**Kick-off: hose-fed washing drone**

Facade-cleaning contractors want to wash walls, glass and solar panels without scaffolding or lifts. We will build them a multi-rotor drone that carries a lance and draws its water through a hose from the ground. They work in crews of two, carry the aircraft in a van and repair it on site, so spares must be easy to fit. Expect 100 aircraft a year. This is a middle-priced product: cost matters, but less than a lost working day.

**Water**
- Customers' ground pumps deliver 207 bar at the aircraft. We need 10 L/min at the nozzle.
- Some sites have only a tap, 2 to 10 bar at the aircraft. There we need at least 4 L/min at 30 bar for rinsing.
- The hose ends in an M22 x 1.5 union. Nozzles are the customers' quarter-inch plug-in type.
- In flight, the pilot must aim the jet anywhere from level to 40° down. For panels and roofs, the crew must be able to set it straight down before take-off.

**Flight**
- Payload: 22 kg of filled hose.
- Flight time: 10 minutes with that load.
- Mass ready to fly, with battery but without hose: 27 kg.

**Handling**
- Packed for transport, with loose items stowed separately, it must fit 1,500 x 1,500 mm of floor and 800 mm of height.
- The crew must change the battery by hand, without tools.

**Environment**
- Outdoors and wet with its own spray, from -10 to 50 °C.

Processes and suppliers are open. Report any target that you can't meet, with the figure that you reach.

The designer's answer:

### What the hose and the jet ask for

The mass estimate is 30.5 kg ready to fly. With 22 kg of hose that makes 52.5 kg, or 515 N, so each of six rotors lifts 86 N on average in hover.

The jet pushes back with 0.167 kg/s x about 200 m/s = 33 N. I size for 35 N.

### Where the pressure is made

Ten litres a minute at 207 bar is 3.45 kW. Making it on board would add half to the hover power of about 7 kW, so full pressure stays on the ground. For tap sites the aircraft carries a small plunger pump: 1.7 cc x 3,000 rpm = 5.1 L/min.

A hand valve could choose between the two feeds, but a wrong setting would put 207 bar on a suction side rated for 16. A bought changeover cartridge senses the feed instead. Above 12 bar it shuts the suction and sends the water straight to the lance.

The nozzle has a 1.1 mm bore. With a discharge factor of 0.9 it needs 190 bar for 10 L/min, which leaves 17 bar for valves and hoses. At 5 L/min it needs 48 bar.

### Six rotors that fold

A quadcopter would lift 129 N per rotor. For the same disc loading it needs 1,050 mm propellers and nearly twice the motor torque. Six 860 mm propellers keep motors and blades smaller. The closest rotor axes are 940 mm apart, so the discs clear each other by 80 mm.

Open, the aircraft spans more than 2.6 m, so the arms must come off or fold. Removable arms would part the motor leads at every job. Folding arms keep them whole, with slack inside the tube.

Each fold is a fork and a tongue on a 6 mm pin. A threaded sleeve draws their end faces together. Undone by hand, it slides clear along the arm. Only hand torque and an O-ring keep it tight in flight, so it needs a catch, or a vibration test that shows it can do without. The front arms have longer stubs, so they fold outside the rear ones.

At 4,200 rpm a rotor lifts (4,200/2,800)² x 86 = 194 N. The longest arm puts 194 N x 637 mm = 124 N m on the fold. If the sleeve alone bore this, it would see less than 45 MPa at its flute roots. The 40 x 37 mm carbon tube sees 61 MPa where it enters the tongue.

### Aiming without tilting the aircraft

A fixed nozzle aimed by pitching the aircraft 40° would drive it forward with 515 N x tan 40° = 432 N. The lance therefore has its own pivot.

The pump hangs on the centre line under the nose, so the lance sits 85 mm to the left. That costs 35 N x 85 mm = 3 N m of yaw, which the rotors must hold. Held level with its straight end, the lance reaches 25 mm ahead of the nose rotor's disc. A horn on the lance hub meets the deck at 3° up and keeps the lance below the blades. That stop is too low: holding against the recoil pitches the aircraft atan(35/515) = 3.9° nose-down, and 6.7° with no hose lifted. Horn and servo must allow 7° up, and the pivot must drop to keep the lance off the blades.

Left down at landing, the lance could tip the aircraft, so the pilot is to land by a mode of the flight controller, still to be written, that first raises it to level. The controller's own landing, at 49 V, uses the same mode. The descent starts once the servo reports the lance there, or after 5 s with a warning to the pilot. A dead servo would hold it down, so the lance must also slip upward when it meets the ground. That need is missed: a slipping link between servo and hub has to be worked out and tried. It must hold against the bent ends' recoil, which lifts the lance with up to 23 N m, yet give way before the aircraft tips.

Three plug-in ends of 0, 25 and 90° cover walls, slopes and panels. The 90° end loads the pivot most: 35 N x 0.65 m = 23 N m.

### Each drive against its load

| Drive | Needs | Has |
|---|---|---|
| Rotor, hover | about 3.5 N m (1,035 W at 2,800 rpm, figure of merit 0.65) | 3.5 N m lasting |
| Rotor, 4,200 rpm | 7.9 N m | 10 N m peak |
| Lance servo | 23 N m | 500 N x 52 mm = 26 N m, self-locking |
| Rinse pump | 48 bar x 1.7 cc / 2π = 1.3 N m before friction | 1.5 N m |

The rotors are direct-drive outrunners on two 6001 bearings. The hover figure leaves no lasting margin at full payload. The level jet's yaw takes three rotors to 3.5 + 3/6 = 4 N m, so all need larger, heavier motors, sized by a heat test at 50 °C. Their controllers must grow too: at 100 rpm/V, 7.9 N m takes 83 A, and they are rated for 80 A.

### Frame and hose load

Two 41.3 mm square rails run lengthwise. At each end, two decks sandwich the rails and three arm stubs. Sleeves inside the tubes keep the bolts from crushing the 1.2 mm walls. Doublers under the lower decks tie the side stubs to the rails. A stub sees about 71 MPa at its outer bolt hole (194 N x 0.756 m).

The hose hangs from an eye on the payload plate, 8 mm behind the centre of the six rotors. Only its slack tail is lashed to a separate anchor, so the hose's weight doesn't pull on the inlet coupling.

### Materials and processes at 100 a year

| Pieces | Material | Process, and what it asks |
|---|---|---|
| Rails, stubs | 6061-T6 tube | sawn, drilled in jigs |
| Upper decks, doublers | 6061-T6 sheet | laser-cut, flat |
| Lower decks, cradle, hanger, brackets | 5052-H32 sheet | laser-cut and folded, bend radius of one thickness |
| Forks, tongues, sleeves, motor hubs and bells | 6061-T6 | turned, then milled |
| Motor clamps, 600 | 6063-T6 | sawn from a hollow extrusion, bored |
| Arm tubes | carbon fibre | bought cut and drilled |
| Blades, 600 of each hand | PBT-GF30 | injection-moulded, roots cored |
| Canopies | ASA | vacuum-formed, 3° draft |
| Legs | 6061-T6 tube | bent soft, then aged |
| Pump and valve heads | aluminium bronze CC333G | investment-cast, ports machined |
| Lance ends | stainless 304 | cut, bent, welded |

Stators, magnet rings, speed controllers, battery, pump, valve cartridges, servo, swivel and hoses are bought.

### Power and leads

A 14-cell, 28 Ah pack gives 51.8 V and 1.45 kWh. Its plug is also the isolator. Leads run through the right rail to a power board at each end, then inside the arm tubes to a controller under each motor. Flight controller and receiver have two diode-fed supplies, so a short in the payload wiring doesn't bring the aircraft down.

### Building and repairing it

1. Bolt rails, stubs and decks together, then fit the battery cradle.
2. Hang the pump and the lance.
3. Fit legs, payload frame and inlet valve.
4. Pin on the arms and run their leads.
5. Fit boards, canopies, battery and propellers.

On site, a propeller comes off with four screws and a canopy with four. The battery lifts out by its handle once its plug is pulled and two latches are drawn; the latches stay open.

### Check against the brief

| Target | Verdict |
|---|---|
| 22 kg payload | Missed with these motors: thrust reserve is 2.25, but hover torque equals the motors' lasting rating, and the jet adds to it |
| 10 minutes | To be tested: 7.3 kW at 85% electrical efficiency uses 1.22 of 1.45 kWh, and the rinse pump up to 0.09 more |
| 27 kg ready to fly | Missed: 30.5 kg estimated, before the larger motors |
| 10 L/min from 207 bar | To be tested: 17 bar left for losses, about 10 estimated |
| Tap: 4 L/min at 30 bar | To be tested: 5.1 L/min before pump leakage |
| Level to 40° down | Missed at level by 0.9° with full hose and 3.7° with none lifted: the lance moves from 3° up to 47° down on a frame that pitches 3.9 to 6.7° nose-down; it must also be raised to land |
| Straight down | Met with the 90° end |
| Hose and nozzle fittings | Met: M22 x 1.5 inlet, quarter-inch couplers |
| 1,500 x 1,500 x 800 mm packed | Met: about 1,325 x 1,315 x 665 mm, lance end off |
| Battery without tools | Met: one plug, two hand latches |
| Spares easy to fit | Shown for propellers and canopies only; arm and motor swaps must be worked out, with lead plugs that aren't in the model yet |
| Wet, -10 to 50 °C | To be tested; the water path must be drained in frost |
| Middle price | Not costed; quotes are needed before release |

Weak spots, all still open:

- The frame and washing gear carry most of the excess mass. Could the buyer accept the rinse pump at the tap? The rest of the 3.5 kg, and whatever the larger motors add, must come out of the frame.
- Where the pump head's passages cross, I estimate a local peak of 155 MPa at 207 bar. Cast brass yields at about 80, so it would yield there at the first filling. Each head needs a proof test. The valve head bears the same pressure and reaches about 130. Both are therefore cast in aluminium bronze CC333G, which costs more but yields at about 250, above the 155 x 250/207 = 187 MPa reached when the relief valve opens at 250 bar. At a proof pressure of 1.5 x 250 bar the peak is 281 MPa and the crossing yields slightly, so the test must show that the head still seals.
- Folded arms have no catch and must be strapped; the strap isn't drawn yet.
- The canopies only shed spray. Boards are varnished, and units are sealed or potted, which a spray test must prove.

The model that follows lacks the larger motors and controllers, the lead plugs, and the lance's slipping link, higher stop and lower pivot, and it is still too heavy. I won't release it until all of these are put right.

design.py (build123d, millimetres) builds the pieces and their assembly, and ends with product, the parts list, where each made piece names the folder of its shop programs. Its other words: bodies: what moves as one, the first standing still; joins: how the copies of a body hold; joints: a tree, each at 0 in the pose drawn; stops: copies that meet at the end of a range; loops: pins that close a linkage; couples: gears, screws, belts and cables; cables: drawn only; order: each copy with the way it comes from, and how far; show: about six seconds of the product at work; beside: lies by the product; carries: the load of its use; yearly: how many are made in a year; spec: the ratings, loads, sizes and flows of such a product; drives: what moves each axis; tools: tool points with their payload; balances: it walks, flies, swims or balances. Part 1 of 4:

FILE: design.py
"""Hose-fed washing hexacopter. The nose and the lance point to -y; +x is the aircraft's left."""

import math
from collections import defaultdict, namedtuple

from build123d import *


X, Y, Z = Vector(1, 0, 0), Vector(0, 1, 0), Vector(0, 0, 1)
BOTH = (-1, 1)
FRONT, REAR = BOTH
RIGHT, LEFT = BOTH
ON_FLOOR = (Align.CENTER, Align.CENTER, Align.MIN)
CUT = Mode.SUBTRACT

# Stock and threads
SHEET, THICK_SHEET = 1.52, 2.28
BOX, BOX_WALL, BOX_CORNER = 41.275, 1.2, 2.5  # 1 5/8 inch square tube
PITCH = {3: 0.5, 4: 0.7, 5: 0.8, 6: 1, 6.35: 25.4 / 36, 10: 1, 14: 1.5, 16: 1.5, 49: 1.5}
CLEAR = {3: 3.4, 4: 4.5, 5: 5.5, 6: 6.6}
UNION_THREAD, PLUG_THREAD, PORT_DEPTH, STUD = 14, 10, 11, 9  # M14 x 1.5 water unions, M10 x 1 plugs

# Heights: the frame's pieces are built about the plane of the arms
ARM_Z = 548
DECK = BOX / 2 + SHEET
BELLY = ARM_Z - DECK


# ---------------------------------------------------------------- features

Bore = namedtuple("Bore", "at way d depth tapped blind sunk", defaults=(False, False, 0))


def drill(bores):
    """Holes from a table. A blind thread has the tap drill's run-out under it."""
    run_outs = [b._replace(d=b.d - PITCH[b.d], depth=b.depth + 2 * PITCH[b.d]) for b in bores if b.tapped and b.blind]
    countersinks = [Solid.make_cone(b.sunk / 2, 0, b.sunk / 2, Plane(b.at, z_dir=b.way)) for b in bores if b.sunk]
    add([Solid.make_cylinder(b.d / 2, b.depth, Plane(b.at, z_dir=b.way)) for b in [*bores, *run_outs]] + countersinks, mode=CUT)


def rod(start, way, d, length, mode=Mode.ADD):
    with Locations(Plane(start, z_dir=way)):
        Cylinder(d / 2, length, align=ON_FLOOR, mode=mode)


def hexagon(start, way, across, length, mode=Mode.ADD):
    with BuildSketch(Plane(start, z_dir=way)) as section:
        RegularPolygon(across / 2, 6, major_radius=False)
    extrude(section.sketch, length, mode=mode)


def block(xs, ys, zs, corner=0, mode=Mode.ADD):
    """A block between two x, two y and two z, with its upright corners rounded."""
    slab([(xs[0], ys[0]), (xs[1], ys[0]), (xs[1], ys[1]), (xs[0], ys[1])], min(zs), abs(zs[1] - zs[0]), corner, mode)


def slab(outline, z, thickness, corner=0, mode=Mode.ADD, plane=Plane.XY):
    with BuildSketch(plane.offset(z)) as plan:
        Polygon(*outline, align=None)
        if corner:
            fillet(plan.vertices(), corner)
    extrude(plan.sketch, thickness, dir=plane.z_dir, mode=mode)


def turned(profile, axis=Axis.Z, mode=Mode.ADD):
    """A closed profile of (radius, place along the axis), revolved."""
    across = Y if axis == Axis.X else X
    with BuildSketch(Plane((0, 0, 0), across, across.cross(axis.direction))) as half:
        Polygon(*profile, align=None)
    revolve(half.sketch, axis, mode=mode)


def flange(at, out, up, width, length, t=SHEET, angle=90, corner=3):
    """A bend of one thickness' radius and its leg. at: the middle of the sheet's edge, on the side that it folds to."""
    at = Vector(at)
    hinge = Axis(at + up * t, out.cross(up))
    with BuildSketch(Plane(at - up * t / 2, hinge.direction, out)) as edge:
        Rectangle(width, t)
    revolve(edge.sketch, hinge, angle)
    with BuildSketch(Plane(at, out, -up)) as leg:
        Rectangle(length, width, align=(Align.MIN, Align.CENTER))
        fillet(leg.vertices().group_by(Axis.X)[-1], corner)
    extrude(leg.sketch.rotate(hinge, angle), t)


def bent_line(corners, radius):
    """A tube's centre line: straights between the corners, with a bend at each."""
    corners = [Vector(c) for c in corners]
    start = corners[0]
    with BuildLine() as path:
        for before, corner, after in zip(corners, corners[1:], corners[2:]):
            a, b = (corner - before).normalized(), (after - corner).normalized()
            setback = radius * math.tan(math.radians(a.get_angle(b) / 2))
            Line(start, corner - a * setback)
            start = corner + b * setback
            TangentArc(corner - a * setback, start, tangent=a)
        Line(start, corners[-1])
    return path.wire()


def tube_along(path, d, wall):
    with BuildSketch(Plane(path @ 0, z_dir=path % 0)) as section:
        Circle(d / 2)
        Circle(d / 2 - wall, mode=CUT)
    sweep(section.sketch, path)


def both_sides(half):
    """A closed outline from its half on +x."""
    return [*half, *[(-x, y) for x, y in reversed(half)]]


def grid(x, y):
    return [(a * x, b * y) for a in BOTH for b in BOTH]


def heading(degrees):
    return X.rotate(Axis.Z, degrees)


def facing(at, way):
    """The place of a part whose z axis points that way."""
    return Plane(at, z_dir=way).location


def point(place, *at):
    return (place * Location(at)).position


def direction(place, way):
    return point(place, *way) - place.position


# ---------------------------------------------------------------- standard parts

CAP_HEAD = {3: (5.5, 2.5), 4: (7, 3), 5: (8.5, 4)}  # ISO 4762: head, key
BUTTON_HEAD = {3: (5.7, 1.65, 2), 4: (7.6, 2.2, 2.5), 5: (9.5, 2.75, 3)}  # ISO 7380: head, height, key
LOCK_NUT = {4: (7, 3.2, 5), 5: (8, 4.7, 6.2), 6: (10, 5.2, 7)}  # ISO 10511: flats, hexagon, height


def make_cap_screw(d, length):
    head, key = CAP_HEAD[d]
    with BuildPart() as screw:
        turned([(0, -length), (d / 2, -length), (d / 2, 0), (head / 2, 0), (head / 2, 0.9 * d), (0.45 * head, d), (0, d)])
        hexagon(Z * d, -Z, key, 0.55 * d, CUT)
    return screw.part


def make_button_screw(d, length):
    head, high, key = BUTTON_HEAD[d]
    with BuildPart() as screw:
        with BuildSketch(Plane.XZ):
            with BuildLine():
                side = Polyline((0.38 * d, high), (0, high), (0, -length), (d / 2, -length), (d / 2, 0), (head / 2, 0), (head / 2, 0.15 * high))
                RadiusArc(side @ 0, side @ 1, 0.55 * head)
            make_face()
        revolve()
        hexagon(Z * high, -Z, key, 0.6 * high, CUT)
    return screw.part


def make_set_screw(d, length):
    with BuildPart() as screw:
        turned([(0, -length), (0.4 * d, -length), (d / 2, 0.1 * d - length), (d / 2, 0), (0, 0)])
        hexagon((0, 0, 0), -Z, d / 2, 2.3, CUT)
    return screw.part


SHOULDER, SHOULDER_THREAD = 6, (5, 9.5)  # ISO 7379


def make_shoulder_screw(length):
    d, threaded = SHOULDER_THREAD
    with BuildPart() as screw:
        rod((0, 0, 0), Z, 10, 4.5)
        rod((0, 0, 0), -Z, SHOULDER - 0.04, length)
        rod(Z * -length, -Z, d, threaded)
        hexagon(Z * 4.5, -Z, 3, 2.5, CUT)
    return screw.part


WING_SCREW = (3, 6)


def make_wing_screw():
    with BuildPart() as screw:
        rod((0, 0, 0), -Z, *WING_SCREW)
        Cone(5, 3.5, 5, align=ON_FLOOR)
        slab(both_sides([(5, 2), (11, 5), (11, 10), (3, 8)]), -1.2, 2.4, 1, plane=Plane.XZ)
    return screw.part


def make_lock_nut(d):
    flats, body, high = LOCK_NUT[d]
    with BuildPart() as nut:
        hexagon((0, 0, 0), Z, flats, body)
        rod((0, 0, 0), Z, flats - 0.6, high)
        rod((0, 0, 0), Z, d, high, CUT)
    return nut.part


def make_ring(bore, outside, length):
    with BuildPart() as ring:
        Cylinder(outside / 2, length, align=ON_FLOOR)
        Hole(bore / 2)
    return ring.part


def make_o_ring(bore, cord):
    with BuildPart() as ring:
        Torus((bore + cord) / 2, cord / 2)
    return ring.part


CLINCH_HOLE, CLINCH_BODY = {3: 4.2, 4: 5.4}, {3: 6.3, 4: 7.9}
RIVET_NUT, RIVET_NUT_HEAD, RIVET_NUT_SET = 5, 6, 7  # M3, small countersunk head: hole, head, and length once set
GROMMET_HOLE = 22


def rivet_hole(at, way):
    return Bore(at, way, RIVET_NUT, 2 * BOX_WALL, sunk=RIVET_NUT_HEAD)


def make_rivet_nut():
    shank, head = RIVET_NUT / 2, RIVET_NUT_HEAD / 2
    with BuildPart() as nut:
        turned([(1.5, 0), (head, 0), (shank, head - shank), (shank, RIVET_NUT_SET), (1.5, RIVET_NUT_SET)])
    return nut.part


def make_clinch_nut(d):
    with BuildPart() as nut:
        rod((0, 0, 0), -Z, CLINCH_HOLE[d], 0.9)
        rod((0, 0, 0), Z, CLINCH_BODY[d], d / 2)
        Hole(d / 2)
    return nut.part


def make_grommet(hole, panel, lip):
    r = hole / 2
    with BuildPart() as grommet:
        turned([(r - lip, -panel - lip), (r + lip, -panel - lip), (r + lip, -panel), (r, -panel), (r, 0), (r + lip, 0), (r + lip, lip),
                (r - lip, lip)])
    return grommet.part


# ---------------------------------------------------------------- arms

SIDE_X, SIDE_Y, END_Y = 900, 470, 880  # rotor axes
FRONT_SWEEP, REAR_SWEEP = 8, 9
SIDE_SWING, END_SWING = 98, 90  # fold angles

# fold: from the rotor to the fold's faces; bolts: from the stub's inner end; spigot: how far the fork reaches into the stub
Build = namedtuple("Build", "name fold stub bolts swing spigot")
FRONT_ARM = Build("Front", 581, 220, (12, 46, 80), SIDE_SWING, 48)
REAR_ARM = FRONT_ARM._replace(name="Rear", fold=637, stub=166)
END_ARM = Build("End", 452, 111, (12, 38, 66), END_SWING, 40)


class Arm(namedtuple("Arm", "name kind x y angle folds hand blades")):
    """folds and hand: +1 is anticlockwise from above. blades: where the propeller points."""

    @property
    def pod(self):
        return Pos(self.x, self.y, ARM_Z) * Rot(Z=self.angle)

    @property
    def joint(self):
        return self.pod * Pos(X=-self.kind.fold)

    @property
    def fork(self):
        return self.joint * Rot(X=90 - 90 * self.folds)

    @property
    def stub(self):
        return self.joint * Pos(X=-FORK_SHOULDER)

    @property
    def rotor(self):
        return Pos(self.x, self.y, ARM_Z) * Rot(Z=self.blades)


ARMS = [
    Arm("nose", END_ARM, 0, -END_Y, -90, -1, 1, 181),
    Arm("front left", FRONT_ARM, SIDE_X, -SIDE_Y, -FRONT_SWEEP, 1, -1, 77),
    Arm("rear left", REAR_ARM, SIDE_X, SIDE_Y, REAR_SWEEP, -1, 1, 99),
    Arm("tail", END_ARM, 0, END_Y, 90, -1, -1, 182),
    Arm("rear right", REAR_ARM, -SIDE_X, SIDE_Y, 180 - REAR_SWEEP, 1, 1, 48),
    Arm("front right", FRONT_ARM, -SIDE_X, -SIDE_Y, 180 + FRONT_SWEEP, -1, -1, 109),
]

# The fold: x runs outward from its faces, and the arm swings toward +y. The sleeve screws onto the fork, and its lip pulls on the
# tongue's collar
TUBE_D, TUBE_BORE = 40, 37
PILOT_R, PILOT, COLLAR_X, FORK_SHOULDER, COLLAR_R = 23.1, 18, -31, 33, 26.5
FOLD_THREAD, THREAD_X = 49, (-28, -PILOT)  # M49 x 1.5: its core of 47.5 passes over the O-ring without touching it
SPIGOT_FLATS, SPIGOT_POCKET = 38.7, (32.6, 35.9, 7.5)  # bonded into the stub with epoxy; the screws are a second hold
LEAD_BORE, FORK_BORE = 17, 32
PIN_D, PIN_SEAT, PIN_LENGTH, PIN_BACK, PIN_OFFSET, PIN_SPOT = 6, 5.98, 24, 8, 16.5, 10  # the sleeve covers the pin's ends
LUG_WIDTH, LUG_R, SLOT_WIDTH = 12, 6.2, 12.2
TONGUE_LENGTH, TONGUE_WEB, TONGUE_COLLAR, SOCKET_R, TUBE_SEAT = 104, 4, 31, 21.8, 34
FOLD_RING, FOLD_RING_X = (43, 2), 22
SLEEVE_R, SLEEVE_BORE, SLEEVE_MOUTH, SLEEVE_END, SLEEVE_TRAVEL = 27, 46.5, -30, 35, 33
FLUTES, FLUTE_START, FLUTE_ROOT, FLUTE_CUTTER, FLUTE_FIRST, FLUTE_ARC = 8, -6, 24.8, 15.875, 18, 9

SPIGOT_SCREWS = [(x, side) for side in BOTH for x in (-12, -27)]
SOCKET_SCREWS = [(x, side) for side in BOTH for x in (71, 93)]
FORK_TAPS = [Bore((x - FORK_SHOULDER, side * SPIGOT_FLATS / 2, 0), -side * Y, 3, 4, True) for x, side in SPIGOT_SCREWS]
TONGUE_HOLES = [Bore((x, side * SOCKET_R, 0), -side * Y, CLEAR[3], 3) for x, side in SOCKET_SCREWS]

POCKET_FLOOR, BORE_FLOOR = -FORK_SHOULDER - 2, -PILOT - 2
FORK_NOSE = [(PILOT_R - 0.6, 0), (PILOT_R, -0.6), (PILOT_R, -PILOT), (FOLD_THREAD / 2, -PILOT - 1), (FOLD_THREAD / 2, COLLAR_X),
             (COLLAR_R, COLLAR_X)]
THREAD_RELIEF = (FOLD_THREAD / 2 - 1.2, COLLAR_X, THREAD_X[0])


def fork_tail(kind):
    """Where the spigot ends, and its lead-in."""
    end = -FORK_SHOULDER - kind.spigot
    return end, [(COLLAR_R, end + 1.5), (COLLAR_R - 1.5, end)]


def slot_depth(swing):
    """The lug's flank lands on the slot's floor when the arm is folded."""
    a = math.radians(swing)
    return round(PIN_BACK * (1 - math.cos(a)) + (PILOT_R - PIN_OFFSET) * math.sin(a), 2)


def make_fork(kind):
    end, tail = fork_tail(kind)
    with BuildPart() as fork:
        turned([(LEAD_BORE / 2, 0), *FORK_NOSE, *tail, (FORK_BORE / 2, end), (FORK_BORE / 2, BORE_FLOOR), (LEAD_BORE / 2, BORE_FLOOR)], Axis.X)
        groove(*THREAD_RELIEF, Axis.X)
        with BuildSketch(Plane.YZ.offset(end)):
            Circle(COLLAR_R + 5)
            Rectangle(SPIGOT_FLATS, SPIGOT_FLATS, mode=CUT)
        extrude(amount=kind.spigot, mode=CUT)
        with BuildSketch(Plane.YZ.offset(end)):
            RectangleRounded(*SPIGOT_POCKET)
        extrude(amount=POCKET_FLOOR - end, mode=CUT)
        with BuildSketch(Plane.YZ) as pocket:  # room for the leads' slack, and the slot for the lug
            Circle(PILOT_R - 3.6)
            with Locations((LEAD_BORE / 2, 0)):
                Rectangle(PILOT_R, FOLD_THREAD, align=(Align.MIN, Align.CENTER), mode=CUT)
            fillet(pocket.vertices(), 5)
            Rectangle(COLLAR_R, SLOT_WIDTH, align=(Align.MIN, Align.CENTER))
        extrude(amount=-slot_depth(kind.swing), mode=CUT)
        knuckle = PILOT_R - PIN_OFFSET
        with BuildSketch():
            with Locations((-knuckle, PIN_OFFSET)):
                Rectangle(2 * knuckle, 2 * knuckle, align=Align.MIN)
                Circle(knuckle, mode=CUT)
        extrude(amount=COLLAR_R, both=True, mode=CUT)
        with Locations((-PIN_BACK, PIN_OFFSET, PIN_LENGTH / 2)):
            Cylinder(PIN_SPOT / 2, PILOT_R, align=ON_FLOOR, mode=CUT)
            Hole(PIN_SEAT / 2)
        drill(FORK_TAPS)
    return fork.part


LUG_TIP = -PIN_BACK - LUG_R
LUG_BORE = PIN_D + 0.03
RING_GROOVE = (FOLD_RING[0] / 2, FOLD_RING_X - 1.35, FOLD_RING_X + 1.35)
TONGUE_OUTSIDE = [(SOCKET_R - 0.5, TONGUE_LENGTH), (SOCKET_R, TONGUE_LENGTH - 0.5), (SOCKET_R, TONGUE_COLLAR), (PILOT_R, TONGUE_COLLAR),
                  (PILOT_R, LUG_TIP)]
TONGUE_INSIDE = [(TUBE_D / 2 + 0.45, TONGUE_LENGTH), (TUBE_D / 2 + 0.05, TONGUE_LENGTH - 0.4), (TUBE_D / 2 + 0.05, TUBE_SEAT),
                 (TUBE_D / 2 - 0.6, TUBE_SEAT), (TUBE_D / 2 - 0.6, TONGUE_WEB), (LEAD_BORE / 2, TONGUE_WEB)]


def groove(root, a, b, axis=Axis.Z, depth=4):
    turned([(root, a), (root + depth, a), (root + depth, b), (root, b)], axis, CUT)


def make_tongue():
    with BuildPart() as tongue:
        turned([*TONGUE_OUTSIDE, (LEAD_BORE / 2, LUG_TIP), *reversed(TONGUE_INSIDE)], Axis.X)
        groove(*RING_GROOVE, Axis.X)
        with BuildSketch(Plane.YZ):
            Circle(COLLAR_R + 5)
            with Locations((PIN_OFFSET - LUG_R, 0)):
                Rectangle(PIN_OFFSET, LUG_WIDTH, align=(Align.MIN, Align.CENTER), mode=CUT)
        extrude(amount=LUG_TIP, mode=CUT)
        with BuildSketch():
            with Locations((-PIN_BACK, PIN_OFFSET)):
                Rectangle(PIN_BACK, PILOT_R, align=(Align.MAX, Align.CENTER))
            with Locations((LUG_TIP, PIN_OFFSET - LUG_R)):
                RectangleRounded(PILOT_R, PILOT_R - PIN_OFFSET + LUG_R + 0.1, LUG_R, align=Align.MIN, mode=CUT)
        extrude(amount=LUG_WIDTH, both=True, mode=CUT)
        with Locations((-PIN_BACK, PIN_OFFSET)):
            Hole(LUG_BORE / 2)
        drill(TONGUE_HOLES)
    return tongue.part


SLEEVE_THREAD_X = (SLEEVE_MOUTH, -PILOT + 2)
SLEEVE_OUTSIDE = [(SLEEVE_R - 1.5, SLEEVE_MOUTH), (SLEEVE_R, SLEEVE_MOUTH + 8), (SLEEVE_R, SLEEVE_END - 3), (SLEEVE_R - 2.5, SLEEVE_END)]
# Behind the thread a lead-in to ISO 3601-2 eases the O-ring into the bore. Ring and thread take silicone grease
SLEEVE_CORE, LEAD_IN_X, LEAD_IN_ANGLE = FOLD_THREAD - PITCH[FOLD_THREAD], -14, 15
LEAD_IN_LENGTH = (SLEEVE_CORE - SLEEVE_BORE) / 2 / math.tan(math.radians(LEAD_IN_ANGLE))
SLEEVE_LEAD_IN = [(SLEEVE_CORE / 2, LEAD_IN_X), (SLEEVE_BORE / 2, LEAD_IN_X + LEAD_IN_LENGTH)]
SLEEVE_INSIDE = [(SLEEVE_CORE / 2, SLEEVE_THREAD_X[1]), *SLEEVE_LEAD_IN, (SLEEVE_BORE / 2, TONGUE_COLLAR), (SOCKET_R + 0.45, TONGUE_COLLAR),
                 (SOCKET_R + 0.15, TONGUE_COLLAR + 0.3), (SOCKET_R + 0.15, SLEEVE_END)]


def make_lock_sleeve():
    with BuildPart() as sleeve:
        turned([*reversed(SLEEVE_OUTSIDE), *[(FOLD_THREAD / 2, x) for x in SLEEVE_THREAD_X], *SLEEVE_INSIDE], Axis.X)
        with BuildSketch(Plane.YZ.offset(FLUTE_START)):
            for k in range(FLUTES):
                SlotArc(Edge.make_circle(FLUTE_ROOT + FLUTE_CUTTER / 2, start_angle=FLUTE_FIRST,
                                         end_angle=FLUTE_FIRST + FLUTE_ARC).rotate(Axis.Z, 360 / FLUTES * k), FLUTE_CUTTER)
        extrude(amount=SLEEVE_END - FLUTE_START, mode=CUT)
    return sleeve.part


def make_fold_pin():
    with BuildPart() as pin:
        Cylinder(PIN_D / 2, PIN_LENGTH, align=ON_FLOOR)
        chamfer(pin.edges().filter_by(GeomType.CIRCLE), 0.4)
    return pin.part


ANTENNA_X, ANTENNA_LENGTH = -54, 96
SMA, SMA_HOLE, SMA_FLATS, SMA_STUD, SMA_NUT, SMA_TAIL = 6.35, 6.5, 8, 9, 2, 8  # SMA bulkhead jack, 1/4-36 UNS
CRUSH_SLEEVE = (5.8, 8, 40)


def bolt_ways(spots):
    """Each bolt through a square tube has a sleeve, which drops through the top wall and stands on the bottom one"""
    return [Bore((x, y, BOX / 2), -Z, d, depth) for x, y in spots for d, depth in ((CLEAR[5], BOX), (CRUSH_SLEEVE[1] + 0.2, 2 * BOX_WALL))]


def stub_holes(kind):
    holes = bolt_ways((x - kind.stub, 0) for x in kind.bolts)
    holes += [Bore((x, side * BOX / 2, 0), -side * Y, CLEAR[3], 2 * BOX_WALL) for x, side in SPIGOT_SCREWS]
    return holes + [Bore((ANTENNA_X, 0, -BOX / 2), Z, SMA_HOLE, 2 * BOX_WALL)] * (kind == FRONT_ARM)


def box_tube(plane, length):
    with BuildSketch(plane) as section:
        RectangleRounded(BOX, BOX, BOX_CORNER)
        RectangleRounded(BOX - 2 * BOX_WALL, BOX - 2 * BOX_WALL, BOX_CORNER - BOX_WALL, mode=CUT)
    extrude(section.sketch, length)


def make_stub(kind):
    with BuildPart() as stub:
        box_tube(Plane.YZ, -kind.stub)
        drill(stub_holes(kind))
    return stub.part


def make_antenna_jack():
    with BuildPart() as jack:
        rod(Z * -SMA_STUD, Z, SMA, SMA_STUD + BOX_WALL)
        hexagon(Z * BOX_WALL, Z, SMA_FLATS, 2)
        rod((0, 0, 0), Z, 3.5, SMA_TAIL)
    return jack.part


def make_antenna_nut():
    with BuildPart() as nut:
        hexagon((0, 0, 0), -Z, SMA_FLATS, SMA_NUT)
        Hole(SMA / 2)
    return nut.part


def make_antenna():
    mouth = -SMA_NUT - 1
    with BuildPart() as antenna:
        turned([(0, -SMA_STUD), (SMA / 2, -SMA_STUD), (SMA / 2, mouth), (4.5, mouth), (4.5, -12), (2.6, -16), (2.4, 1 - ANTENNA_LENGTH),
                (0, -ANTENNA_LENGTH)])
    return antenna.part


# ---------------------------------------------------------------- motor pod: x runs outward, from the rotor's axis on the tube's

CLAMP_HALF, CLAMP_R, CLAMP_LAND, CLAMP_BORE, CLAMP_SLIT = 42, 22.1, 23.05, 40.05, 5
SADDLE_Z, SADDLE_HALF, SADDLE_EAR = 23, 24.5, 5.5
EAR_END, EAR_ROOT, EAR_CUTTER = 19, 15, 9.525  # the ears stay only round the motor's screws
JAW_HALF, JAW_X, JAW_SCREWS, JAW_SCREW_Z = 8, (-32, 28), (-20, -2, 16), -28
SHOE_HALF, SHOE_Z = 16, (-36.5, -34)  # accessory shoe
TUBE_END, TUBE_SCREW_X, LAMP_SCREW_X = 28, -12, 35
LEAD_X = -1  # where the leads rise into the controller
MOTOR_SCREWS = grid(13, 20)
CLAMP_SEAM = (CLAMP_R - 0.5, JAW_X[1] + 0.5, JAW_X[1] + 2.5)

CLAMP_INSIDE = [(CLAMP_BORE / 2 + 0.4, -CLAMP_HALF), (CLAMP_BORE / 2, 0.4 - CLAMP_HALF), (CLAMP_BORE / 2, CLAMP_HALF + 1)]
CLAMP_SIDE_HOLES = [hole for side in BOTH for hole in (
    Bore((TUBE_SCREW_X, side * CLAMP_LAND, 0), -side * Y, CLEAR[3], 3.5), Bore((LAMP_SCREW_X, side * CLAMP_LAND, 0), -side * Y, 3, 3.5, True))]
CLAMP_JAW_HOLES = [hole for x in JAW_SCREWS for hole in (
    Bore((x, -JAW_HALF, JAW_SCREW_Z), Y, CLEAR[4], JAW_HALF - 2), Bore((x, JAW_HALF, JAW_SCREW_Z), -Y, 4, JAW_HALF - 2, True))]


def clamp_section():
    """The extrusion's outline in (y, z)."""
    with BuildSketch() as section:
        Circle(CLAMP_R)
        with Locations((0, SADDLE_Z - SADDLE_EAR / 2)):
            RectangleRounded(2 * SADDLE_HALF, SADDLE_EAR, 0.6)
        with Locations((0, JAW_SCREW_Z + 1)):
            Rectangle(2 * JAW_HALF, 16)
        with Locations((0, sum(SHOE_Z) / 2)):
            RectangleRounded(2 * SHOE_HALF, SHOE_Z[1] - SHOE_Z[0], 0.6)
        roots = [v for v in section.vertices() if abs(abs(v.X) - JAW_HALF) < 0.01 or v.Y > 1 and abs(math.hypot(v.X, v.Y) - CLAMP_R) < 0.01]
        fillet(roots, 1)
        Polygon(*both_sides([(CLAMP_LAND - 3, -8), (CLAMP_LAND, -3.2), (CLAMP_LAND, 3.2), (CLAMP_LAND - 3, 8)]), align=None)  # seats of the screws
    return section.sketch


def make_motor_clamp():
    with BuildPart() as clamp:
        extrude(Plane.YZ * clamp_section(), CLAMP_HALF, both=True)
        turned([(0, -CLAMP_HALF), *CLAMP_INSIDE, (0, CLAMP_HALF + 1)], Axis.X, CUT)
        for ends in ((-CLAMP_HALF, JAW_X[0]), (JAW_X[1], CLAMP_HALF)):
            block(ends, (-CLAMP_R, CLAMP_R), (SHOE_Z[0], -CLAMP_R), mode=CUT)
        block((-CLAMP_HALF, CLAMP_HALF), (-CLAMP_SLIT / 2, CLAMP_SLIT / 2), (SHOE_Z[0], 0), mode=CUT)
        for a, b in grid(1, 1):
            block((a * EAR_END, a * 60), (b * EAR_ROOT, b * 40), (SADDLE_Z - SADDLE_EAR - 0.5, SADDLE_Z), EAR_CUTTER / 2, CUT)
        groove(*CLAMP_SEAM, Axis.X, CLAMP_R)
        rod(X * LEAD_X, Z, LEAD_BORE, SADDLE_Z, CUT)
        drill([Bore((x, y, SADDLE_Z), -Z, 4, SADDLE_EAR, True) for x, y in MOTOR_SCREWS])
        drill(CLAMP_SIDE_HOLES + CLAMP_JAW_HOLES)
    return clamp.part


CROSS_DOWEL = (3, 5, 39.5)  # bonded across the tube, its ends just under the tube's face; a screw goes into each end


def dowel_places(kind):
    return [TUBE_SCREW_X] + [x - kind.fold for x, side in SOCKET_SCREWS if side > 0]


def make_arm_tube(kind):
    """Bought cut and drilled, since this shop doesn't work carbon"""
    with BuildPart() as tube:
        tube_along(Edge.make_line(X * (TUBE_SEAT - kind.fold), X * TUBE_END), TUBE_D, (TUBE_D - TUBE_BORE) / 2)
        rod(X * LEAD_X, Z, LEAD_BORE, TUBE_D, CUT)
        for x in dowel_places(kind):
            rod((x, -TUBE_D, 0), Y, CROSS_DOWEL[1] + 0.1, 2 * TUBE_D, CUT)
    return tube.part


CASE_X, CASE_HALF, CASE_Z, CASE_WALL, CASE_CORNER, CASE_ROOF = (-90, 42), 28, (19, 43), 1.8, 4, 2.2
COVER_T = 0.91
COVER_Z = SADDLE_Z + COVER_T
COVER_HALF = CASE_HALF - 1.6
COVER_SCREWS = [(CASE_X[0] + 6, side * (CASE_HALF - 6)) for side in BOTH]
HUMP_HALF, HUMP = 22, [(-88, 43), (-88, 52), (-84, 57), (-74, 57), (-54, 51), (-54, 43)]  # over the capacitors
HUMP_ROOM = ((-85, -62), (-17, 17), (CASE_Z[1] - CASE_ROOF, 51.5))
HUMP_GROOVES, HUMP_GROOVE, HUMP_GROOVE_Z = (-11, 0, 11), 7, 53.5
MOTOR_PILOT, PILOT_RECESS, SHAFT_WAY = 33, 1.15, 23
PHASE_X, PHASE_HOLE = -42, 14
COVER_TAPS = [Bore((x, y, COVER_Z), Z, 3, 6.5, True, True) for x, y in COVER_SCREWS]


def make_controller_case():
    with BuildPart() as case:
        block(CASE_X, (-CASE_HALF, CASE_HALF), CASE_Z, CASE_CORNER)
        slab(HUMP, -HUMP_HALF, 2 * HUMP_HALF, plane=Plane.XZ)
        for y in HUMP_GROOVES:
            block((CASE_X[0], 0), (y - HUMP_GROOVE / 2, y + HUMP_GROOVE / 2), (HUMP_GROOVE_Z, 60), mode=CUT)
        block(CASE_X, (-COVER_HALF - 0.3, COVER_HALF + 0.3), (CASE_Z[0], COVER_Z), mode=CUT)
        with BuildSketch(Plane.XY.offset(COVER_Z)) as room:
            with Locations((sum(CASE_X) / 2, 0)):
                Rectangle(CASE_X[1] - CASE_X[0] - 2 * CASE_WALL, 2 * (CASE_HALF - CASE_WALL))
            with Locations([(x, math.copysign(CASE_HALF, y)) for x, y in MOTOR_SCREWS]):
                SlotCenterToCenter(16, 8, rotation=90, mode=CUT)
            with Locations([(CASE_X[0], side * CASE_HALF) for side in BOTH]):
                RectangleRounded(19, 19, 3.5, mode=CUT)
            fillet([v for v in room.vertices() if abs(v.Y) > CASE_HALF - 2.5 or v.X < CASE_X[0] + 2.5], 3.4)
        extrude(amount=CASE_Z[1] - CASE_ROOF - COVER_Z, mode=CUT)
        block(*HUMP_ROOM, 5, CUT)
        rod(Z * CASE_Z[1], -Z, MOTOR_PILOT + 0.1, PILOT_RECESS, CUT)
        rod(Z * CASE_Z[1], -Z, SHAFT_WAY, CASE_ROOF, CUT)
        rod((PHASE_X, 0, CASE_Z[1]), -Z, PHASE_HOLE, CASE_ROOF, CUT)
        with Locations(MOTOR_SCREWS):
            Hole(CLEAR[4] / 2)
        drill(COVER_TAPS)
    return case.part


def make_case_cover():
    with BuildPart() as cover:
        block(CASE_X, (-COVER_HALF, COVER_HALF), (0, COVER_T), CASE_CORNER)
        for spots, d in ((MOTOR_SCREWS, CLEAR[4]), (COVER_SCREWS, CLEAR[3]), ([(LEAD_X, 0)], LEAD_BORE)):
            with Locations(spots):
                Hole(d / 2)
    return cover.part


def make_lead_bush():
    r = LEAD_BORE / 2
    with BuildPart() as bush:
        turned([(r - 0.7, -6), (r, -6), (r, 0), (r + 1.5, 0), (r + 1.5, 1), (r - 0.7, 1)])
    return bush.part


ESC_Z = (31, CASE_Z[1] - CASE_ROOF)


def make_speed_controller():
    """Its transistors are bonded to the case's roof"""
    with BuildPart() as esc:
        slab([(y, x) for x, y in both_sides([(14, 10), (14, -19), (23, -19), (23, -77), (16, -77), (16, -85)])], ESC_Z[0], 4)
        with Locations([(x, y, ESC_Z[0] + 4) for x in (-55, -42, -29) for y in (-16, 16)]):
            Box(12, 10, ESC_Z[1] - ESC_Z[0] - 4, align=ON_FLOOR)
        with Locations([(-73, side * 8, ESC_Z[0] + 4) for side in BOTH]):
            Cylinder(7, 15, align=ON_FLOOR)
    return esc.part


# Lamp: z runs outward from the clamp's end
LAMP_SPIGOT, LAMP_BOARD_D, BOARD = CLAMP_HALF - TUBE_END - 1.6, 39, 1.6
LAMP_OUTSIDE = [(19.7, -LAMP_SPIGOT), (19.9, 0), (23, 0), (22.7, 10), (21, 13), (17.5, 14), (16.5, 18.5), (14, 20.7), (0, 20.7)]
LAMP_INSIDE = [(0, 18.5), (13, 18.5), (14.5, 17), (15.5, 12), (17.5, 10.5), (17.9, -LAMP_SPIGOT)]
LAMP_TAB, LAMP_RIBS = both_sides([(7.5, -38), (12, -17)]), 8
LAMP_HOLES = [Bore((side * 19.8, 0, LAMP_SCREW_X - CLAMP_HALF), -side * X, 3.2, 3) for side in BOTH]


def lamp_cap_form():
    with BuildPart() as form:
        with BuildSketch() as tab:
            Polygon(*LAMP_TAB, align=None)
            fillet(tab.vertices().group_by(Axis.Y)[0], 3)
        extrude(amount=2.4, taper=1)
        turned([(0, -LAMP_SPIGOT), *LAMP_OUTSIDE])
        fillet(form.edges().filter_by(GeomType.CIRCLE).filter_by_position(Axis.Z, 5, 25), 2.5)
        with BuildSketch(Plane.XY.offset(12)):
            with PolarLocations(18, LAMP_RIBS, 180 / LAMP_RIBS):
                SlotOverall(6, 1.6)
        extrude(amount=5, taper=3)
    return form.part


def lamp_cap_room():
    with BuildPart() as room:
        turned([*LAMP_INSIDE, (0, -LAMP_SPIGOT)])
        fillet(room.edges().filter_by(GeomType.CIRCLE).filter_by_position(Axis.Z, 5, 25), 1.5)
    return room.part


def make_lamp_cap():
    with BuildPart() as cap:
        add(lamp_cap_form())
        add(lamp_cap_room(), mode=CUT)
        for hole in LAMP_HOLES:
            rod(Vector(hole.at) - hole.way, hole.way, hole.d, hole.depth + 1, CUT)
    return cap.part


def make_lamp_board():
    with BuildPart() as board:
        Cylinder(LAMP_BOARD_D / 2, BOARD, align=ON_FLOOR)
    return board.part


# Motor
SHAFT_D, BEARING_D, BEARING_W, BEARING_RACE = 12, 28, 8, 17.1
BEARING_Z = (CASE_Z[1] - 1, 65)
BEARING_TOP = BEARING_Z[1] + BEARING_W
SEAT_R = BEARING_D / 2 + 0.015  # the outer rings lie in retaining compound, since a press fit lets go in the warm hub
STATOR_D, STATOR_BORE, STATOR_Z, STATOR_TEETH, MAGNETS = 96, 64, (54, 70), 36, 42
HUB_FLOOR = CASE_Z[1] + 2.5
HUB_POCKET = (MOTOR_PILOT / 2, STATOR_BORE / 2 - 1.8)
HUB_OUTSIDE = [(MOTOR_PILOT / 2, BEARING_TOP + 2), (MOTOR_PILOT / 2, STATOR_Z[1]), (STATOR_BORE / 2 - 0.55, STATOR_Z[1]),
               (STATOR_BORE / 2 - 0.05, STATOR_Z[1] - 0.5),
               (STATOR_BORE / 2 - 0.05, STATOR_Z[0]), (STATOR_BORE / 2 + 1, STATOR_Z[0])]
HUB_FOOT = [(MOTOR_PILOT / 2 - 0.3, BEARING_Z[0]), (MOTOR_PILOT / 2, BEARING_Z[0] + 0.3), (MOTOR_PILOT / 2, CASE_Z[1]),
            (STATOR_BORE / 2 + 1, CASE_Z[1])]
HUB_INSIDE = [(SEAT_R + 0.4, BEARING_Z[0]), (SEAT_R, BEARING_Z[0] + 0.4), (SEAT_R, BEARING_TOP), (12, BEARING_TOP)]
BELL_R, YOKE_R, MAGNET_R, YOKE_Z, BELL_TOP, BELL_SPIGOT = 52, 50.4, 48.4, (46, 75), 88, 18
VENTS, VENT_WIDTH, VENT_TOP = 12, 17, 80
SHAFT_Z, CLIP_GROOVE, CLIP_T = (38.5, 84), 9, 1.1
HUB_SCREWS = grid(11, 10)


def make_stator_hub():
    with BuildPart() as hub:
        turned([*HUB_OUTSIDE, *reversed(HUB_FOOT), *HUB_INSIDE, (12, BEARING_TOP + 2)])
        groove(HUB_POCKET[0], HUB_FLOOR, STATOR_Z[1], depth=HUB_POCKET[1] - HUB_POCKET[0])
        with Locations(MOTOR_SCREWS):
            Hole(CLEAR[4] / 2)
    return hub.part


def make_bearing_ring(bore, outside):
    with BuildPart() as ring:
        add(make_ring(bore, outside, BEARING_W))
        chamfer(ring.edges().filter_by(GeomType.CIRCLE), 0.3)
    return ring.part


SPACER = (SHAFT_D + 0.2, 15, BEARING_Z[1] - BEARING_Z[0] - BEARING_W)  # on the shaft, between the inner rings
TOOTH, COIL, COIL_R = 3, 5.8, (36, 46)


def make_stator_core():
    with BuildPart() as core:
        with BuildSketch(Plane.XY.offset(STATOR_Z[0])):
            Circle(COIL_R[0] - 0.5)
            with PolarLocations(STATOR_D / 2, STATOR_TEETH):
                Rectangle(14, TOOTH, align=(Align.MAX, Align.CENTER))
            Circle(STATOR_BORE / 2, mode=CUT)
        extrude(amount=STATOR_Z[1] - STATOR_Z[0])
    return core.part


def make_winding():
    stack = STATOR_Z[1] - STATOR_Z[0]
    with BuildPart() as winding:
        turned([(37, STATOR_Z[0] - 5), (45, STATOR_Z[0] - 5), (45, STATOR_Z[0] - 2), (37, STATOR_Z[0] - 2)])
        with Locations(Z * sum(STATOR_Z) / 2), PolarLocations(sum(COIL_R) / 2, STATOR_TEETH):
            Box(COIL_R[1] - COIL_R[0], COIL, stack + 7)
            Box(COIL_R[1] - COIL_R[0], TOOTH, stack, mode=CUT)
    return winding.part


def make_magnet_ring():
    with BuildPart() as ring:
        turned([(YOKE_R, YOKE_Z[0]), (BELL_R - 0.8, YOKE_Z[0]), (BELL_R, YOKE_Z[0] + 0.8), (BELL_R, YOKE_Z[1]), (YOKE_R, YOKE_Z[1])])
        with Locations(Z * sum(STATOR_Z) / 2), PolarLocations(MAGNET_R, MAGNETS):
            Box(2.4, 5.6, STATOR_Z[1] - STATOR_Z[0], align=(Align.MIN, Align.CENTER, Align.CENTER))
    return ring.part


BELL_FOOT, BELL_NOSE = YOKE_Z[1] - 3, BEARING_TOP + 0.15  # the bell seats on the shaft's end, and doesn't preload the bearings
BELL_SKIRT = [(YOKE_R - 0.45, BELL_FOOT), (YOKE_R - 0.05, BELL_FOOT + 0.4), (YOKE_R - 0.05, YOKE_Z[1]), (BELL_R, YOKE_Z[1])]
BELL_CROWN = [(BELL_SPIGOT / 2 - 0.55, BELL_TOP + 2), (BELL_SPIGOT / 2 - 0.05, BELL_TOP + 1.5), (BELL_SPIGOT / 2 - 0.05, BELL_TOP), (44, BELL_TOP),
              (50, BELL_TOP - 2.5), (BELL_R, BELL_TOP - 6)]
BELL_ROOM = [(8, 48.2, VENT_TOP), (20, 48.2, BELL_TOP - 4.5), (20, 44, BELL_TOP - 1.8)]  # rings: from, to, ceiling


def make_bell():
    with BuildPart() as bell:
        turned([(0, BELL_TOP + 2), *BELL_CROWN, *reversed(BELL_SKIRT), (0, BELL_FOOT)])
        for inner, outer, ceiling in BELL_ROOM:
            groove(inner, BELL_FOOT, ceiling, depth=outer - inner)
        rod(Z * BELL_FOOT, Z, BELL_SPIGOT, BELL_NOSE - BELL_FOOT, CUT)
        rod(Z * BELL_FOOT, Z, 2 * SHAFT_R + 0.02, SHAFT_Z[1] - BELL_FOOT, CUT)
        Hole(CLEAR[5] / 2)
        with Locations(Z * BELL_FOOT), PolarLocations(YOKE_R, VENTS, 180 / VENTS):
            Box(10, VENT_WIDTH, VENT_TOP - BELL_FOOT, align=ON_FLOOR, mode=CUT)
        with Locations(HUB_SCREWS):
            Hole(2)
    return bell.part


SHAFT_R = SHAFT_D / 2 + 0.005  # k5
SHAFT_GROOVE = (CLIP_GROOVE / 2, BEARING_Z[0] - CLIP_T - 0.05, BEARING_Z[0])
SHAFT_TAP, SHAFT_HOLLOW = Bore(Z * SHAFT_Z[1], -Z, 5, 8, True, True), Bore(Z * SHAFT_Z[0], Z, 6, 30)


def make_motor_shaft():
    with BuildPart() as shaft:
        rod(Z * SHAFT_Z[0], Z, 2 * SHAFT_R, SHAFT_Z[1] - SHAFT_Z[0])
        chamfer(shaft.edges().filter_by(GeomType.CIRCLE), 0.5)
        groove(*SHAFT_GROOVE)
        drill([SHAFT_TAP, SHAFT_HOLLOW])
    return shaft.part


def make_e_clip():
    with BuildPart() as clip:
        add(make_ring(CLIP_GROOVE, 18.5, CLIP_T))
        block((0, 10), (-3.8, 3.8), (0, CLIP_T), mode=CUT)
    return clip.part


# Propeller: x runs along the blades. At full speed a blade pulls 3 kN, 23 MPa across its eye.
# Blades are paired within 0.2 g, and each bell and each propeller is balanced before it is fitted
PROP_R, BLADE_PIVOT, POST_D, ROOT_HALF, ROOT_T, WASHER_T, WASHER_D = 430, 35, 10, 15, 8, 1, 29
HUB_BASE_D, HUB_HALF, HUB_Z, PLATE_T = 42, 15, (92, 96.6), 3.04
BLADE_RING, RING_GAP = (14, 2), 1.6  # an O-ring under the plate presses the washers on the blade
HUB_TOP = HUB_Z[1] + ROOT_T + 2 * WASHER_T + RING_GAP
BLADE_Z = HUB_Z[1] + WASHER_T + ROOT_T / 2
HUB_BLOCK = BLADE_PIVOT - ROOT_HALF - 0.2  # the folded blade stops on it
HUB_PORTS = [Bore((x, -HUB_HALF, BLADE_Z), Y, 6, 2 * HUB_HALF) for x in (-4.5, 4.5)]


def make_prop_hub():
    with BuildPart() as hub:
        rod(Z * BELL_TOP, Z, HUB_BASE_D, HUB_Z[0] - BELL_TOP)
        with BuildSketch(Plane.XY.offset(HUB_Z[0])) as wings:
            SlotCenterToCenter(2 * BLADE_PIVOT, 2 * HUB_HALF)
            Circle(HUB_BASE_D / 2)
            fillet(wings.vertices().filter_by_position(Axis.X, -HUB_BLOCK, HUB_BLOCK), 6)
        extrude(amount=HUB_Z[1] - HUB_Z[0])
        block((-HUB_BLOCK, HUB_BLOCK), (-HUB_HALF, HUB_HALF), (HUB_Z[1], HUB_TOP), 2)
        with GridLocations(2 * BLADE_PIVOT, 0, 2, 1):
            with Locations(Z * HUB_Z[1]):
                Cylinder(POST_D / 2, HUB_TOP - HUB_Z[1], align=ON_FLOOR)
            Hole(2.5)
        Hole(BELL_SPIGOT / 2)
        with Locations(HUB_SCREWS):
            Hole(CLEAR[4] / 2)
        drill(HUB_PORTS)
    return hub.part


def make_prop_plate():
    with BuildPart() as plate:
        with BuildSketch():
            SlotCenterToCenter(2 * BLADE_PIVOT, 2 * HUB_HALF)
            Circle(6, mode=CUT)
            with Locations(HUB_SCREWS):
                Circle(CLEAR[4] / 2, mode=CUT)
            with GridLocations(2 * BLADE_PIVOT, 0, 2, 1):
                Circle(CLEAR[5] / 2, mode=CUT)
        extrude(amount=PLATE_T)
    return plate.part


# From the pivot: station, leading edge, trailing edge, thickness, edge thickness, pitch angle, droop
BLADE_ROWS = [
    (15, 13.5, -13.5, 4, 3.6, 0, 0),
    (34, 13.5, -14.5, 4.3, 3.4, 7, 0),
    (60, 18, -23, 4.4, 1.8, 18, 0),
    (95, 23, -36, 4.4, 1.2, 19, 0),
    (135, 24, -35, 4.4, 1, 16, 0),
    (200, 21, -27, 4.3, 1, 13, -1),
    (270, 18, -20, 3.7, 1, 11, -2),
    (335, 13, -15, 3, 1, 9, -4),
    (375, 9, -12, 2.4, 1, 8, -6),
    (PROP_R - BLADE_PIVOT, 4, -11, 1.8, 1, 8, -7),
]
ROOT_END, ROOT_WEB, ROOT_RIB, GATE_FLAT = 18, 4.2, 3, ROOT_HALF - 0.3  # the root is cored between its rim and its eye
AEROFOIL = [(0, 0), (0.1, 0.66), (0.32, 1), (0.65, 0.7), (1, 0)]  # share of the chord, share of the hump


def chord_point(row, y, hand, lift=0):
    x, *_, angle, droop = row
    return Vector(x, hand * y, droop + y * math.tan(math.radians(angle)) + lift)


def blade_section(row, hand):
    _, lead, trail, thick, edge, *_ = row
    back, face = ([chord_point(row, lead + (trail - lead) * s, hand, side * edge / 2 + share * (thick - edge) * h) for s, h in AEROFOIL]
                  for side, share in ((1, 0.85), (-1, -0.15)))
    curves = [Edge.make_spline(side, parameters=[s for s, _ in AEROFOIL]) for side in (back, face)]
    return Wire([curves[0], Edge.make_line(back[-1], face[-1]), curves[1], Edge.make_line(face[0], back[0])])


def make_blade(hand):
    eye = POST_D / 2 + 0.1
    with BuildPart() as blade:
        with BuildSketch() as root:
            Circle(ROOT_HALF)
            Rectangle(ROOT_END, 2 * ROOT_HALF, align=(Align.MIN, Align.CENTER))
            split(bisect_by=Plane.YZ.offset(-GATE_FLAT))
        extrude(root.sketch, ROOT_T / 2, both=True, taper=2)
        for side in BOTH:
            with BuildSketch(Plane(Z * side * ROOT_WEB / 2, X, side * Z)) as core:
                SlotCenterPoint((ROOT_END, 0), (0, 0), 2 * (ROOT_HALF - ROOT_RIB))
                Circle(eye + ROOT_RIB, mode=CUT)
            extrude(core.sketch, ROOT_T, mode=CUT)
        add(Solid.make_loft([blade_section(row, hand) for row in BLADE_ROWS]))
        Hole(eye)
    return blade.part


# ---------------------------------------------------------------- centre frame

RAIL_X, RAIL_Y = 147, (-340, 325)
RAIL_OUT, RAIL_IN = RAIL_X + BOX / 2, RAIL_X - BOX / 2
RAIL_BOLT_Y, RAIL_PORT_Y = 310, 280
LEG_Y, LEG_BOLT = {FRONT: -205, REAR: 226}, 30
MEMBER_Y, MEMBER_SCREWS = (96, 122), (-10, 10)
LATCH_X, LATCH_SCREWS = 78, (-14, 14)
COMPASS_Y, COMPASS_HOLE = -60, 8  # on the left rail, 250 or more from every heavy lead
INLET_Y, INLET_SCREWS, FEED_Y = 156, (-24, 24), 100  # battery socket, and where its leads enter the rail
MEMBER_MID = sum(MEMBER_Y) / 2
RAIL_BOLTS = [(0, end * RAIL_BOLT_Y) for end in BOTH] + [(0, y + way * LEG_BOLT) for y in LEG_Y.values() for way in BOTH]

def rail_holes(side):
    holes = bolt_ways(RAIL_BOLTS)
    holes += [rivet_hole((x, MEMBER_MID, BOX / 2), -Z) for x in MEMBER_SCREWS]
    holes += [Bore((-side * BOX / 2, end * RAIL_PORT_Y, 0), side * X, GROMMET_HOLE, 2 * BOX_WALL) for end in BOTH]
    holes += [rivet_hole((x - side * RAIL_X, CRADLE.Y + y, -BOX / 2), Z) for x, y in CRADLE_SCREWS if x * side > 0]
    if side == LEFT:
        return holes + [Bore((-BOX / 2, COMPASS_Y, 0), X, COMPASS_HOLE, 2 * BOX_WALL)]
    holes += [Bore((0, FEED_Y, -BOX / 2), Z, GROMMET_HOLE, 2 * BOX_WALL)]
    return holes + [rivet_hole((-BOX / 2, INLET_Y + y, 0), X) for y in INLET_SCREWS]


def make_rail(side):
    with BuildPart() as rail:
        box_tube(Plane.XZ.offset(-RAIL_Y[1]), RAIL_Y[1] - RAIL_Y[0])
        drill(rail_holes(side))
    return rail.part


MEMBER_NUTS = [Bore((side * LATCH_X + x, MEMBER_MID, SHEET), -Z, CLINCH_HOLE[3], SHEET) for side in BOTH for x in LATCH_SCREWS]


def make_bay_member():
    with BuildPart() as member:
        slab(both_sides([(RAIL_IN - 2, MEMBER_Y[0]), (RAIL_IN - 2, MEMBER_Y[0] + 2), (RAIL_OUT, MEMBER_Y[0] + 2), (RAIL_OUT, MEMBER_Y[1])]), 0, SHEET)
        flange((0, MEMBER_Y[0], 0), -Y, -Z, 2 * RAIL_IN - 4, 34)
        with Locations([(side * RAIL_X + x, MEMBER_MID) for side in BOTH for x in MEMBER_SCREWS]):
            Hole(CLEAR[3] / 2)
        drill(MEMBER_NUTS)
    return member.part


# Canopies. plan: half of the rim. roof: y, crown z, crease x, crease z, z at the eaves
CANOPY_T, CANOPY_RIM, CANOPY_DRAFT, CANOPY_CORNER, CANOPY_EDGE, EAVES_X = 1.25, -24, 3, 14, 6, 270
Canopy = namedtuple("Canopy", "end plan roof side_notch screws")
CANOPIES = {
    FRONT: Canopy(FRONT, [(176, -188), (176, -234), (216, -338), (178, -382), (126, -402)],
                  [(-180, 83, 105, 77, 32), (-245, 93, 108, 85, 8), (-330, 84, 112, 74, 16), (-412, 60, 118, 51, 10)],
                  (BOX + 3, BOX / 2 + 3), [((176, -212), X), ((97, -402), -Y)]),
    REAR: Canopy(REAR, [(176, 238), (176, 276), (252, 314), (216, 398), (140, 408)],
                 [(230, 89, 135, 74, 22), (300, 85, 135, 72, 29), (365, 72, 126, 60, 22), (416, 56, 116, 46, 12)],
                 (2 * SLEEVE_R + 3, SLEEVE_R + 1.5), [((176, 261), X), ((97, 408), Y)]),
}
PANEL_HALF, PANEL_TOP, PANEL_STEP = 74, 46, 3  # the nose panel is raised, so that it leaves the tool
CANOPY_SCREW_Z, CANOPY_WASHER, END_NOTCH = 0, 1, 2 * SLEEVE_R + 3
RAIL_NOTCH = (RAIL_IN - 2, 13, BOX / 2 + 1)  # from x, depth, top


def canopy_form(end, inset, below=0):
    """The canopy's solid form, inset from its outer face and carried on below its rim."""
    canopy, lean = CANOPIES[end], math.tan(math.radians(CANOPY_DRAFT))
    rim = CANOPY_RIM - below
    with BuildPart() as form:
        for z in (rim, 110):
            with BuildSketch(Plane.XY.offset(z)) as plan:
                Polygon(*both_sides(canopy.plan)[::end], align=None)
                offset(amount=-inset - (z - CANOPY_RIM) * lean, kind=Kind.INTERSECTION)
                waist = plan.vertices().sort_by(lambda v: math.dist((abs(v.X), v.Y), canopy.plan[1]))
                fillet(waist[2:], CANOPY_CORNER - inset)
                fillet([plan.vertices().sort_by_distance(v)[0] for v in waist[:2]], CANOPY_CORNER + inset)
        loft(ruled=True)
        for y, crown, crease_x, crease_z, eaves in canopy.roof:
            with BuildSketch(Plane.XZ.offset(-y)) as row:
                with BuildLine():
                    ThreePointArc((-crease_x, crease_z - inset), (0, crown - inset), (crease_x, crease_z - inset))
                    Polyline(*both_sides([(crease_x, crease_z - inset), (EAVES_X, eaves - 1.1 * inset), (EAVES_X, rim - 10)]))
                make_face()
                fillet(row.vertices().group_by(Axis.Y)[-1], 30 - inset)
        loft(mode=Mode.INTERSECT)
        walls = [f for f in form.faces() if abs(f.normal_at().Z) < 0.2]
        fillet([e for f in walls for e in f.edges() if min(v.Z for v in e.vertices()) > 0], CANOPY_EDGE - inset)
        if end == FRONT:
            wall = Plane((0, canopy.plan[-1][1], CANOPY_RIM), X, (0, -1, lean))
            for depth in (-2, PANEL_STEP):
                bevel = 1.5 * depth + 0.3 * inset
                with BuildSketch(wall.offset(depth - inset)):
                    RectangleRounded(2 * (PANEL_HALF - bevel), 2 * (PANEL_TOP - CANOPY_RIM - bevel), 10 - bevel)
            loft(ruled=True)
            split(bisect_by=Plane.XY.offset(rim))
    return form.part


def canopy_screws(end):
    """Where each screw's head lies on the canopy, and the way out."""
    lean = math.tan(math.radians(CANOPY_DRAFT))
    spots = [(Vector(side * x, y, CANOPY_RIM), Vector(side * out.X, out.Y)) for (x, y), out in CANOPIES[end].screws for side in BOTH]
    return [(rim + (Z - out * lean) * (CANOPY_SCREW_Z - CANOPY_RIM), (out + Z * lean).normalized()) for rim, out in spots]


def canopy_notches(end):
    """Outline in plan and top of each notch for a side arm or a rail."""
    width, top = CANOPIES[end].side_notch
    arms = [arm for arm in ARMS if arm.x and arm.y * end > 0]
    notches = [([tuple(point(arm.pod, x, y, 0))[:2] for y, x in both_sides([(width / 2, -640), (width / 2, -760)])], top) for arm in arms]
    x, depth, top = RAIL_NOTCH
    y = CANOPIES[end].plan[0][1]
    return notches + [([(side * a, y + end * b) for a, b in ((x, -10), (x + 65, -10), (x + 65, depth), (x, depth))], top) for side in BOTH]


def make_canopy(end):
    with BuildPart() as canopy:
        add(canopy_form(end, 0))
        add(canopy_form(end, CANOPY_T, 5), mode=CUT)
        for outline, top in canopy_notches(end):
            slab(outline, CANOPY_RIM, top - CANOPY_RIM, mode=CUT)
        with BuildSketch(Plane.XZ.offset(-CANOPIES[end].plan[-1][1])):
            SlotCenterPoint((0, -END_NOTCH), (0, 0), END_NOTCH)
        extrude(amount=12, both=True, mode=CUT)
        drill([Bore(at + out, -out, CLEAR[4], CANOPY_T + 2) for at, out in canopy_screws(end)])
    return canopy.part


# Decks: two plates at each end take the rails and three stubs between them
POWER_Y, POWER_SIZE, POWER_POSTS = 308, (112, 112, 2), [(side * 26, y) for side in BOTH for y in (-50, 50)]
CONTROL_Y, CONTROL_SIZE, CONTROL_POSTS = -224, (170, 50, BOARD), grid(80, 19)
SPACER_H = 10
LOOM_HOLE, DROP_HOLES, SERVICE_HOLE = (92, RAIL_PORT_Y), {FRONT: (-100, -228), REAR: (-82, 266)}, (-30, -215)
UPPER_DECKS = {FRONT: [(RAIL_OUT, -197), (RAIL_OUT, -376), (120, -388)], REAR: [(RAIL_OUT, 247), (RAIL_OUT, 374), (60, 388)]}
LOWER_DECKS = {
    FRONT: [(RAIL_IN, -193), (RAIL_IN, -166), (RAIL_OUT, -166), (RAIL_OUT, -236), (207, -337), (174, -376), (124, -394)],
    REAR: [(RAIL_IN, 243), (RAIL_IN, 187), (RAIL_OUT, 187), (RAIL_OUT, 278), (240, 316), (208, 391), (140, 400), (40, 400), (34, 394)],
}
# Terminals on the power board: the middle of each pair of pads, and the step from there to its plus pad. The deck has a window under each
ARM_PADS = [(Vector(0, 43), X * 11), (Vector(46, -32), Y * 11), (Vector(-46, -32), Y * 11)]
FEED_PADS = {side: (Vector(side * 39, 6), Y * -9.5) for side in BOTH}
LEAD_WINDOWS = [(at.X, POWER_Y - at.Y, *((32, 20) if step.X else (20, 32))) for at, step in (*ARM_PADS, *FEED_PADS.values())]
DOUBLER_T, DOUBLER_RIM = 3.04, 9
PIVOT = Vector(85, -288, 500)  # the lance's axis, beside the nose arm and its pod
BRACKET_SPAN = 30  # over both brackets of the lance
BRACKET_X = (-BRACKET_SPAN / 2, BRACKET_SPAN / 2 - THICK_SHEET)
BRACKET_SCREWS = [(15, y) for y in (-22, 76)]
MOUNT_NUTS = [Bore((PIVOT.X + face + x, PIVOT.Y + y, 0), Z, CLINCH_HOLE[4], SHEET) for face in BRACKET_X for x, y in BRACKET_SCREWS]
PUMP_Y, HANGER_SCREWS = PIVOT.Y, [(side * 46, 34) for side in BOTH]


def power_board_place(end):
    return Pos(0, end * POWER_Y, ARM_Z + DECK + SPACER_H) * Rot(Z=90 + 90 * end)


CONTROL_PLACE = Pos(0, CONTROL_Y, ARM_Z + DECK + SPACER_H)


def board_posts(end):
    posts = [point(power_board_place(end), x, y, 0) for x, y in POWER_POSTS]
    return posts + [point(CONTROL_PLACE, x, y, 0) for x, y in CONTROL_POSTS] * (end == FRONT)


def deck_bolts(end):
    stubs = [point(arm.stub, x - arm.kind.stub, 0, 0) for arm in ARMS if arm.y * end > 0 for x in arm.kind.bolts]
    return [(p.X, p.Y) for p in stubs] + [(side * RAIL_X, end * RAIL_BOLT_Y) for side in BOTH]


def corner_bolts(end):
    """Each side stub's two outer bolts, and the rail's last one."""
    return [(x, y) for x, y in deck_bolts(end) if abs(x) > RAIL_X - BOX]


def make_doubler(end):
    """Lies under the lower deck, and carries the lift from the stub onto the rail's end"""
    bolts = [(x, y) for x, y in corner_bolts(end) if x > 0]
    with BuildPart() as doubler:
        with BuildSketch():
            Polygon(*bolts[::-end], align=None)
            offset(amount=DOUBLER_RIM)
            with Locations(bolts):
                Circle(CLEAR[5] / 2, mode=CUT)
        extrude(amount=DOUBLER_T / 2, both=True)
    return doubler.part


def leg_bolts(end):
    return [(side * RAIL_X, LEG_Y[end] + way * end * LEG_BOLT) for way in BOTH for side in BOTH]


def deck_grommets(end):
    return [(LOOM_HOLE[0], end * LOOM_HOLE[1]), DROP_HOLES[end]]


def upper_deck_nuts(end):
    return [Bore((p.X, p.Y, SHEET), -Z, CLINCH_HOLE[3], SHEET) for p in board_posts(end)]


def make_upper_deck(end):
    with BuildPart() as deck:
        slab(both_sides(UPPER_DECKS[end]), 0, SHEET, 5)
        for x, y, wide, long in LEAD_WINDOWS:
            block((x - wide / 2, x + wide / 2), (end * y - long / 2, end * y + long / 2), (0, SHEET), 6, CUT)
        with Locations(deck_bolts(end) + leg_bolts(end)[2:]):
            Hole(CLEAR[5] / 2)
        with Locations(deck_grommets(end)):
            Hole(GROMMET_HOLE / 2)
        if end == FRONT:
            with Locations([(x, PUMP_Y + y) for x, y in HANGER_SCREWS]):  # lets screw and driver through to the hanger
                Hole(4.5)
        drill(upper_deck_nuts(end))
    return deck.part


def tab_nuts(end):
    return [Bore(at - out * (CANOPY_T + CANOPY_WASHER) + Z * DECK, -out, CLINCH_HOLE[3], SHEET) for at, out in canopy_screws(end)]


def lower_deck_nuts(end):
    return tab_nuts(end) + MOUNT_NUTS * (end == FRONT)


def make_lower_deck(end):
    tab, draft = 16, math.radians(CANOPY_DRAFT)
    with BuildPart() as deck:
        slab(both_sides(LOWER_DECKS[end]), 0, SHEET, 3)
        for hole in tab_nuts(end):  # tabs that lean as the canopy's wall does
            out = Vector(-hole.way.X, -hole.way.Y).normalized()
            back = 2 * SHEET / math.cos(draft) - (hole.at.Z - 2 * SHEET) * math.tan(draft)
            root = Vector(hole.at.X, hole.at.Y) - out * back
            with Locations(Plane(root, out, Z)):
                Box(8, tab, SHEET, align=(Align.MAX, Align.CENTER, Align.MIN))
            flange(root + Z * SHEET, out, Z, tab, 26, angle=90 + CANOPY_DRAFT)
            rod(hole.at - hole.way, hole.way, hole.d, hole.depth + 2, CUT)
        with Locations(deck_bolts(end) + leg_bolts(end)):
            Hole(CLEAR[5] / 2)
        if end == FRONT:
            drill(MOUNT_NUTS + [Bore((x, PUMP_Y + y, 0), Z, CLEAR[4], SHEET) for x, y in HANGER_SCREWS])
            with Locations(SERVICE_HOLE):
                Hole(GROMMET_HOLE / 2)
    return deck.part


def make_board(size, posts):
    with BuildPart() as board:
        with BuildSketch():
            RectangleRounded(*size[:2], 4)
            with Locations(posts):
                Circle(1.6, mode=CUT)
        extrude(amount=size[2])
    return board.part
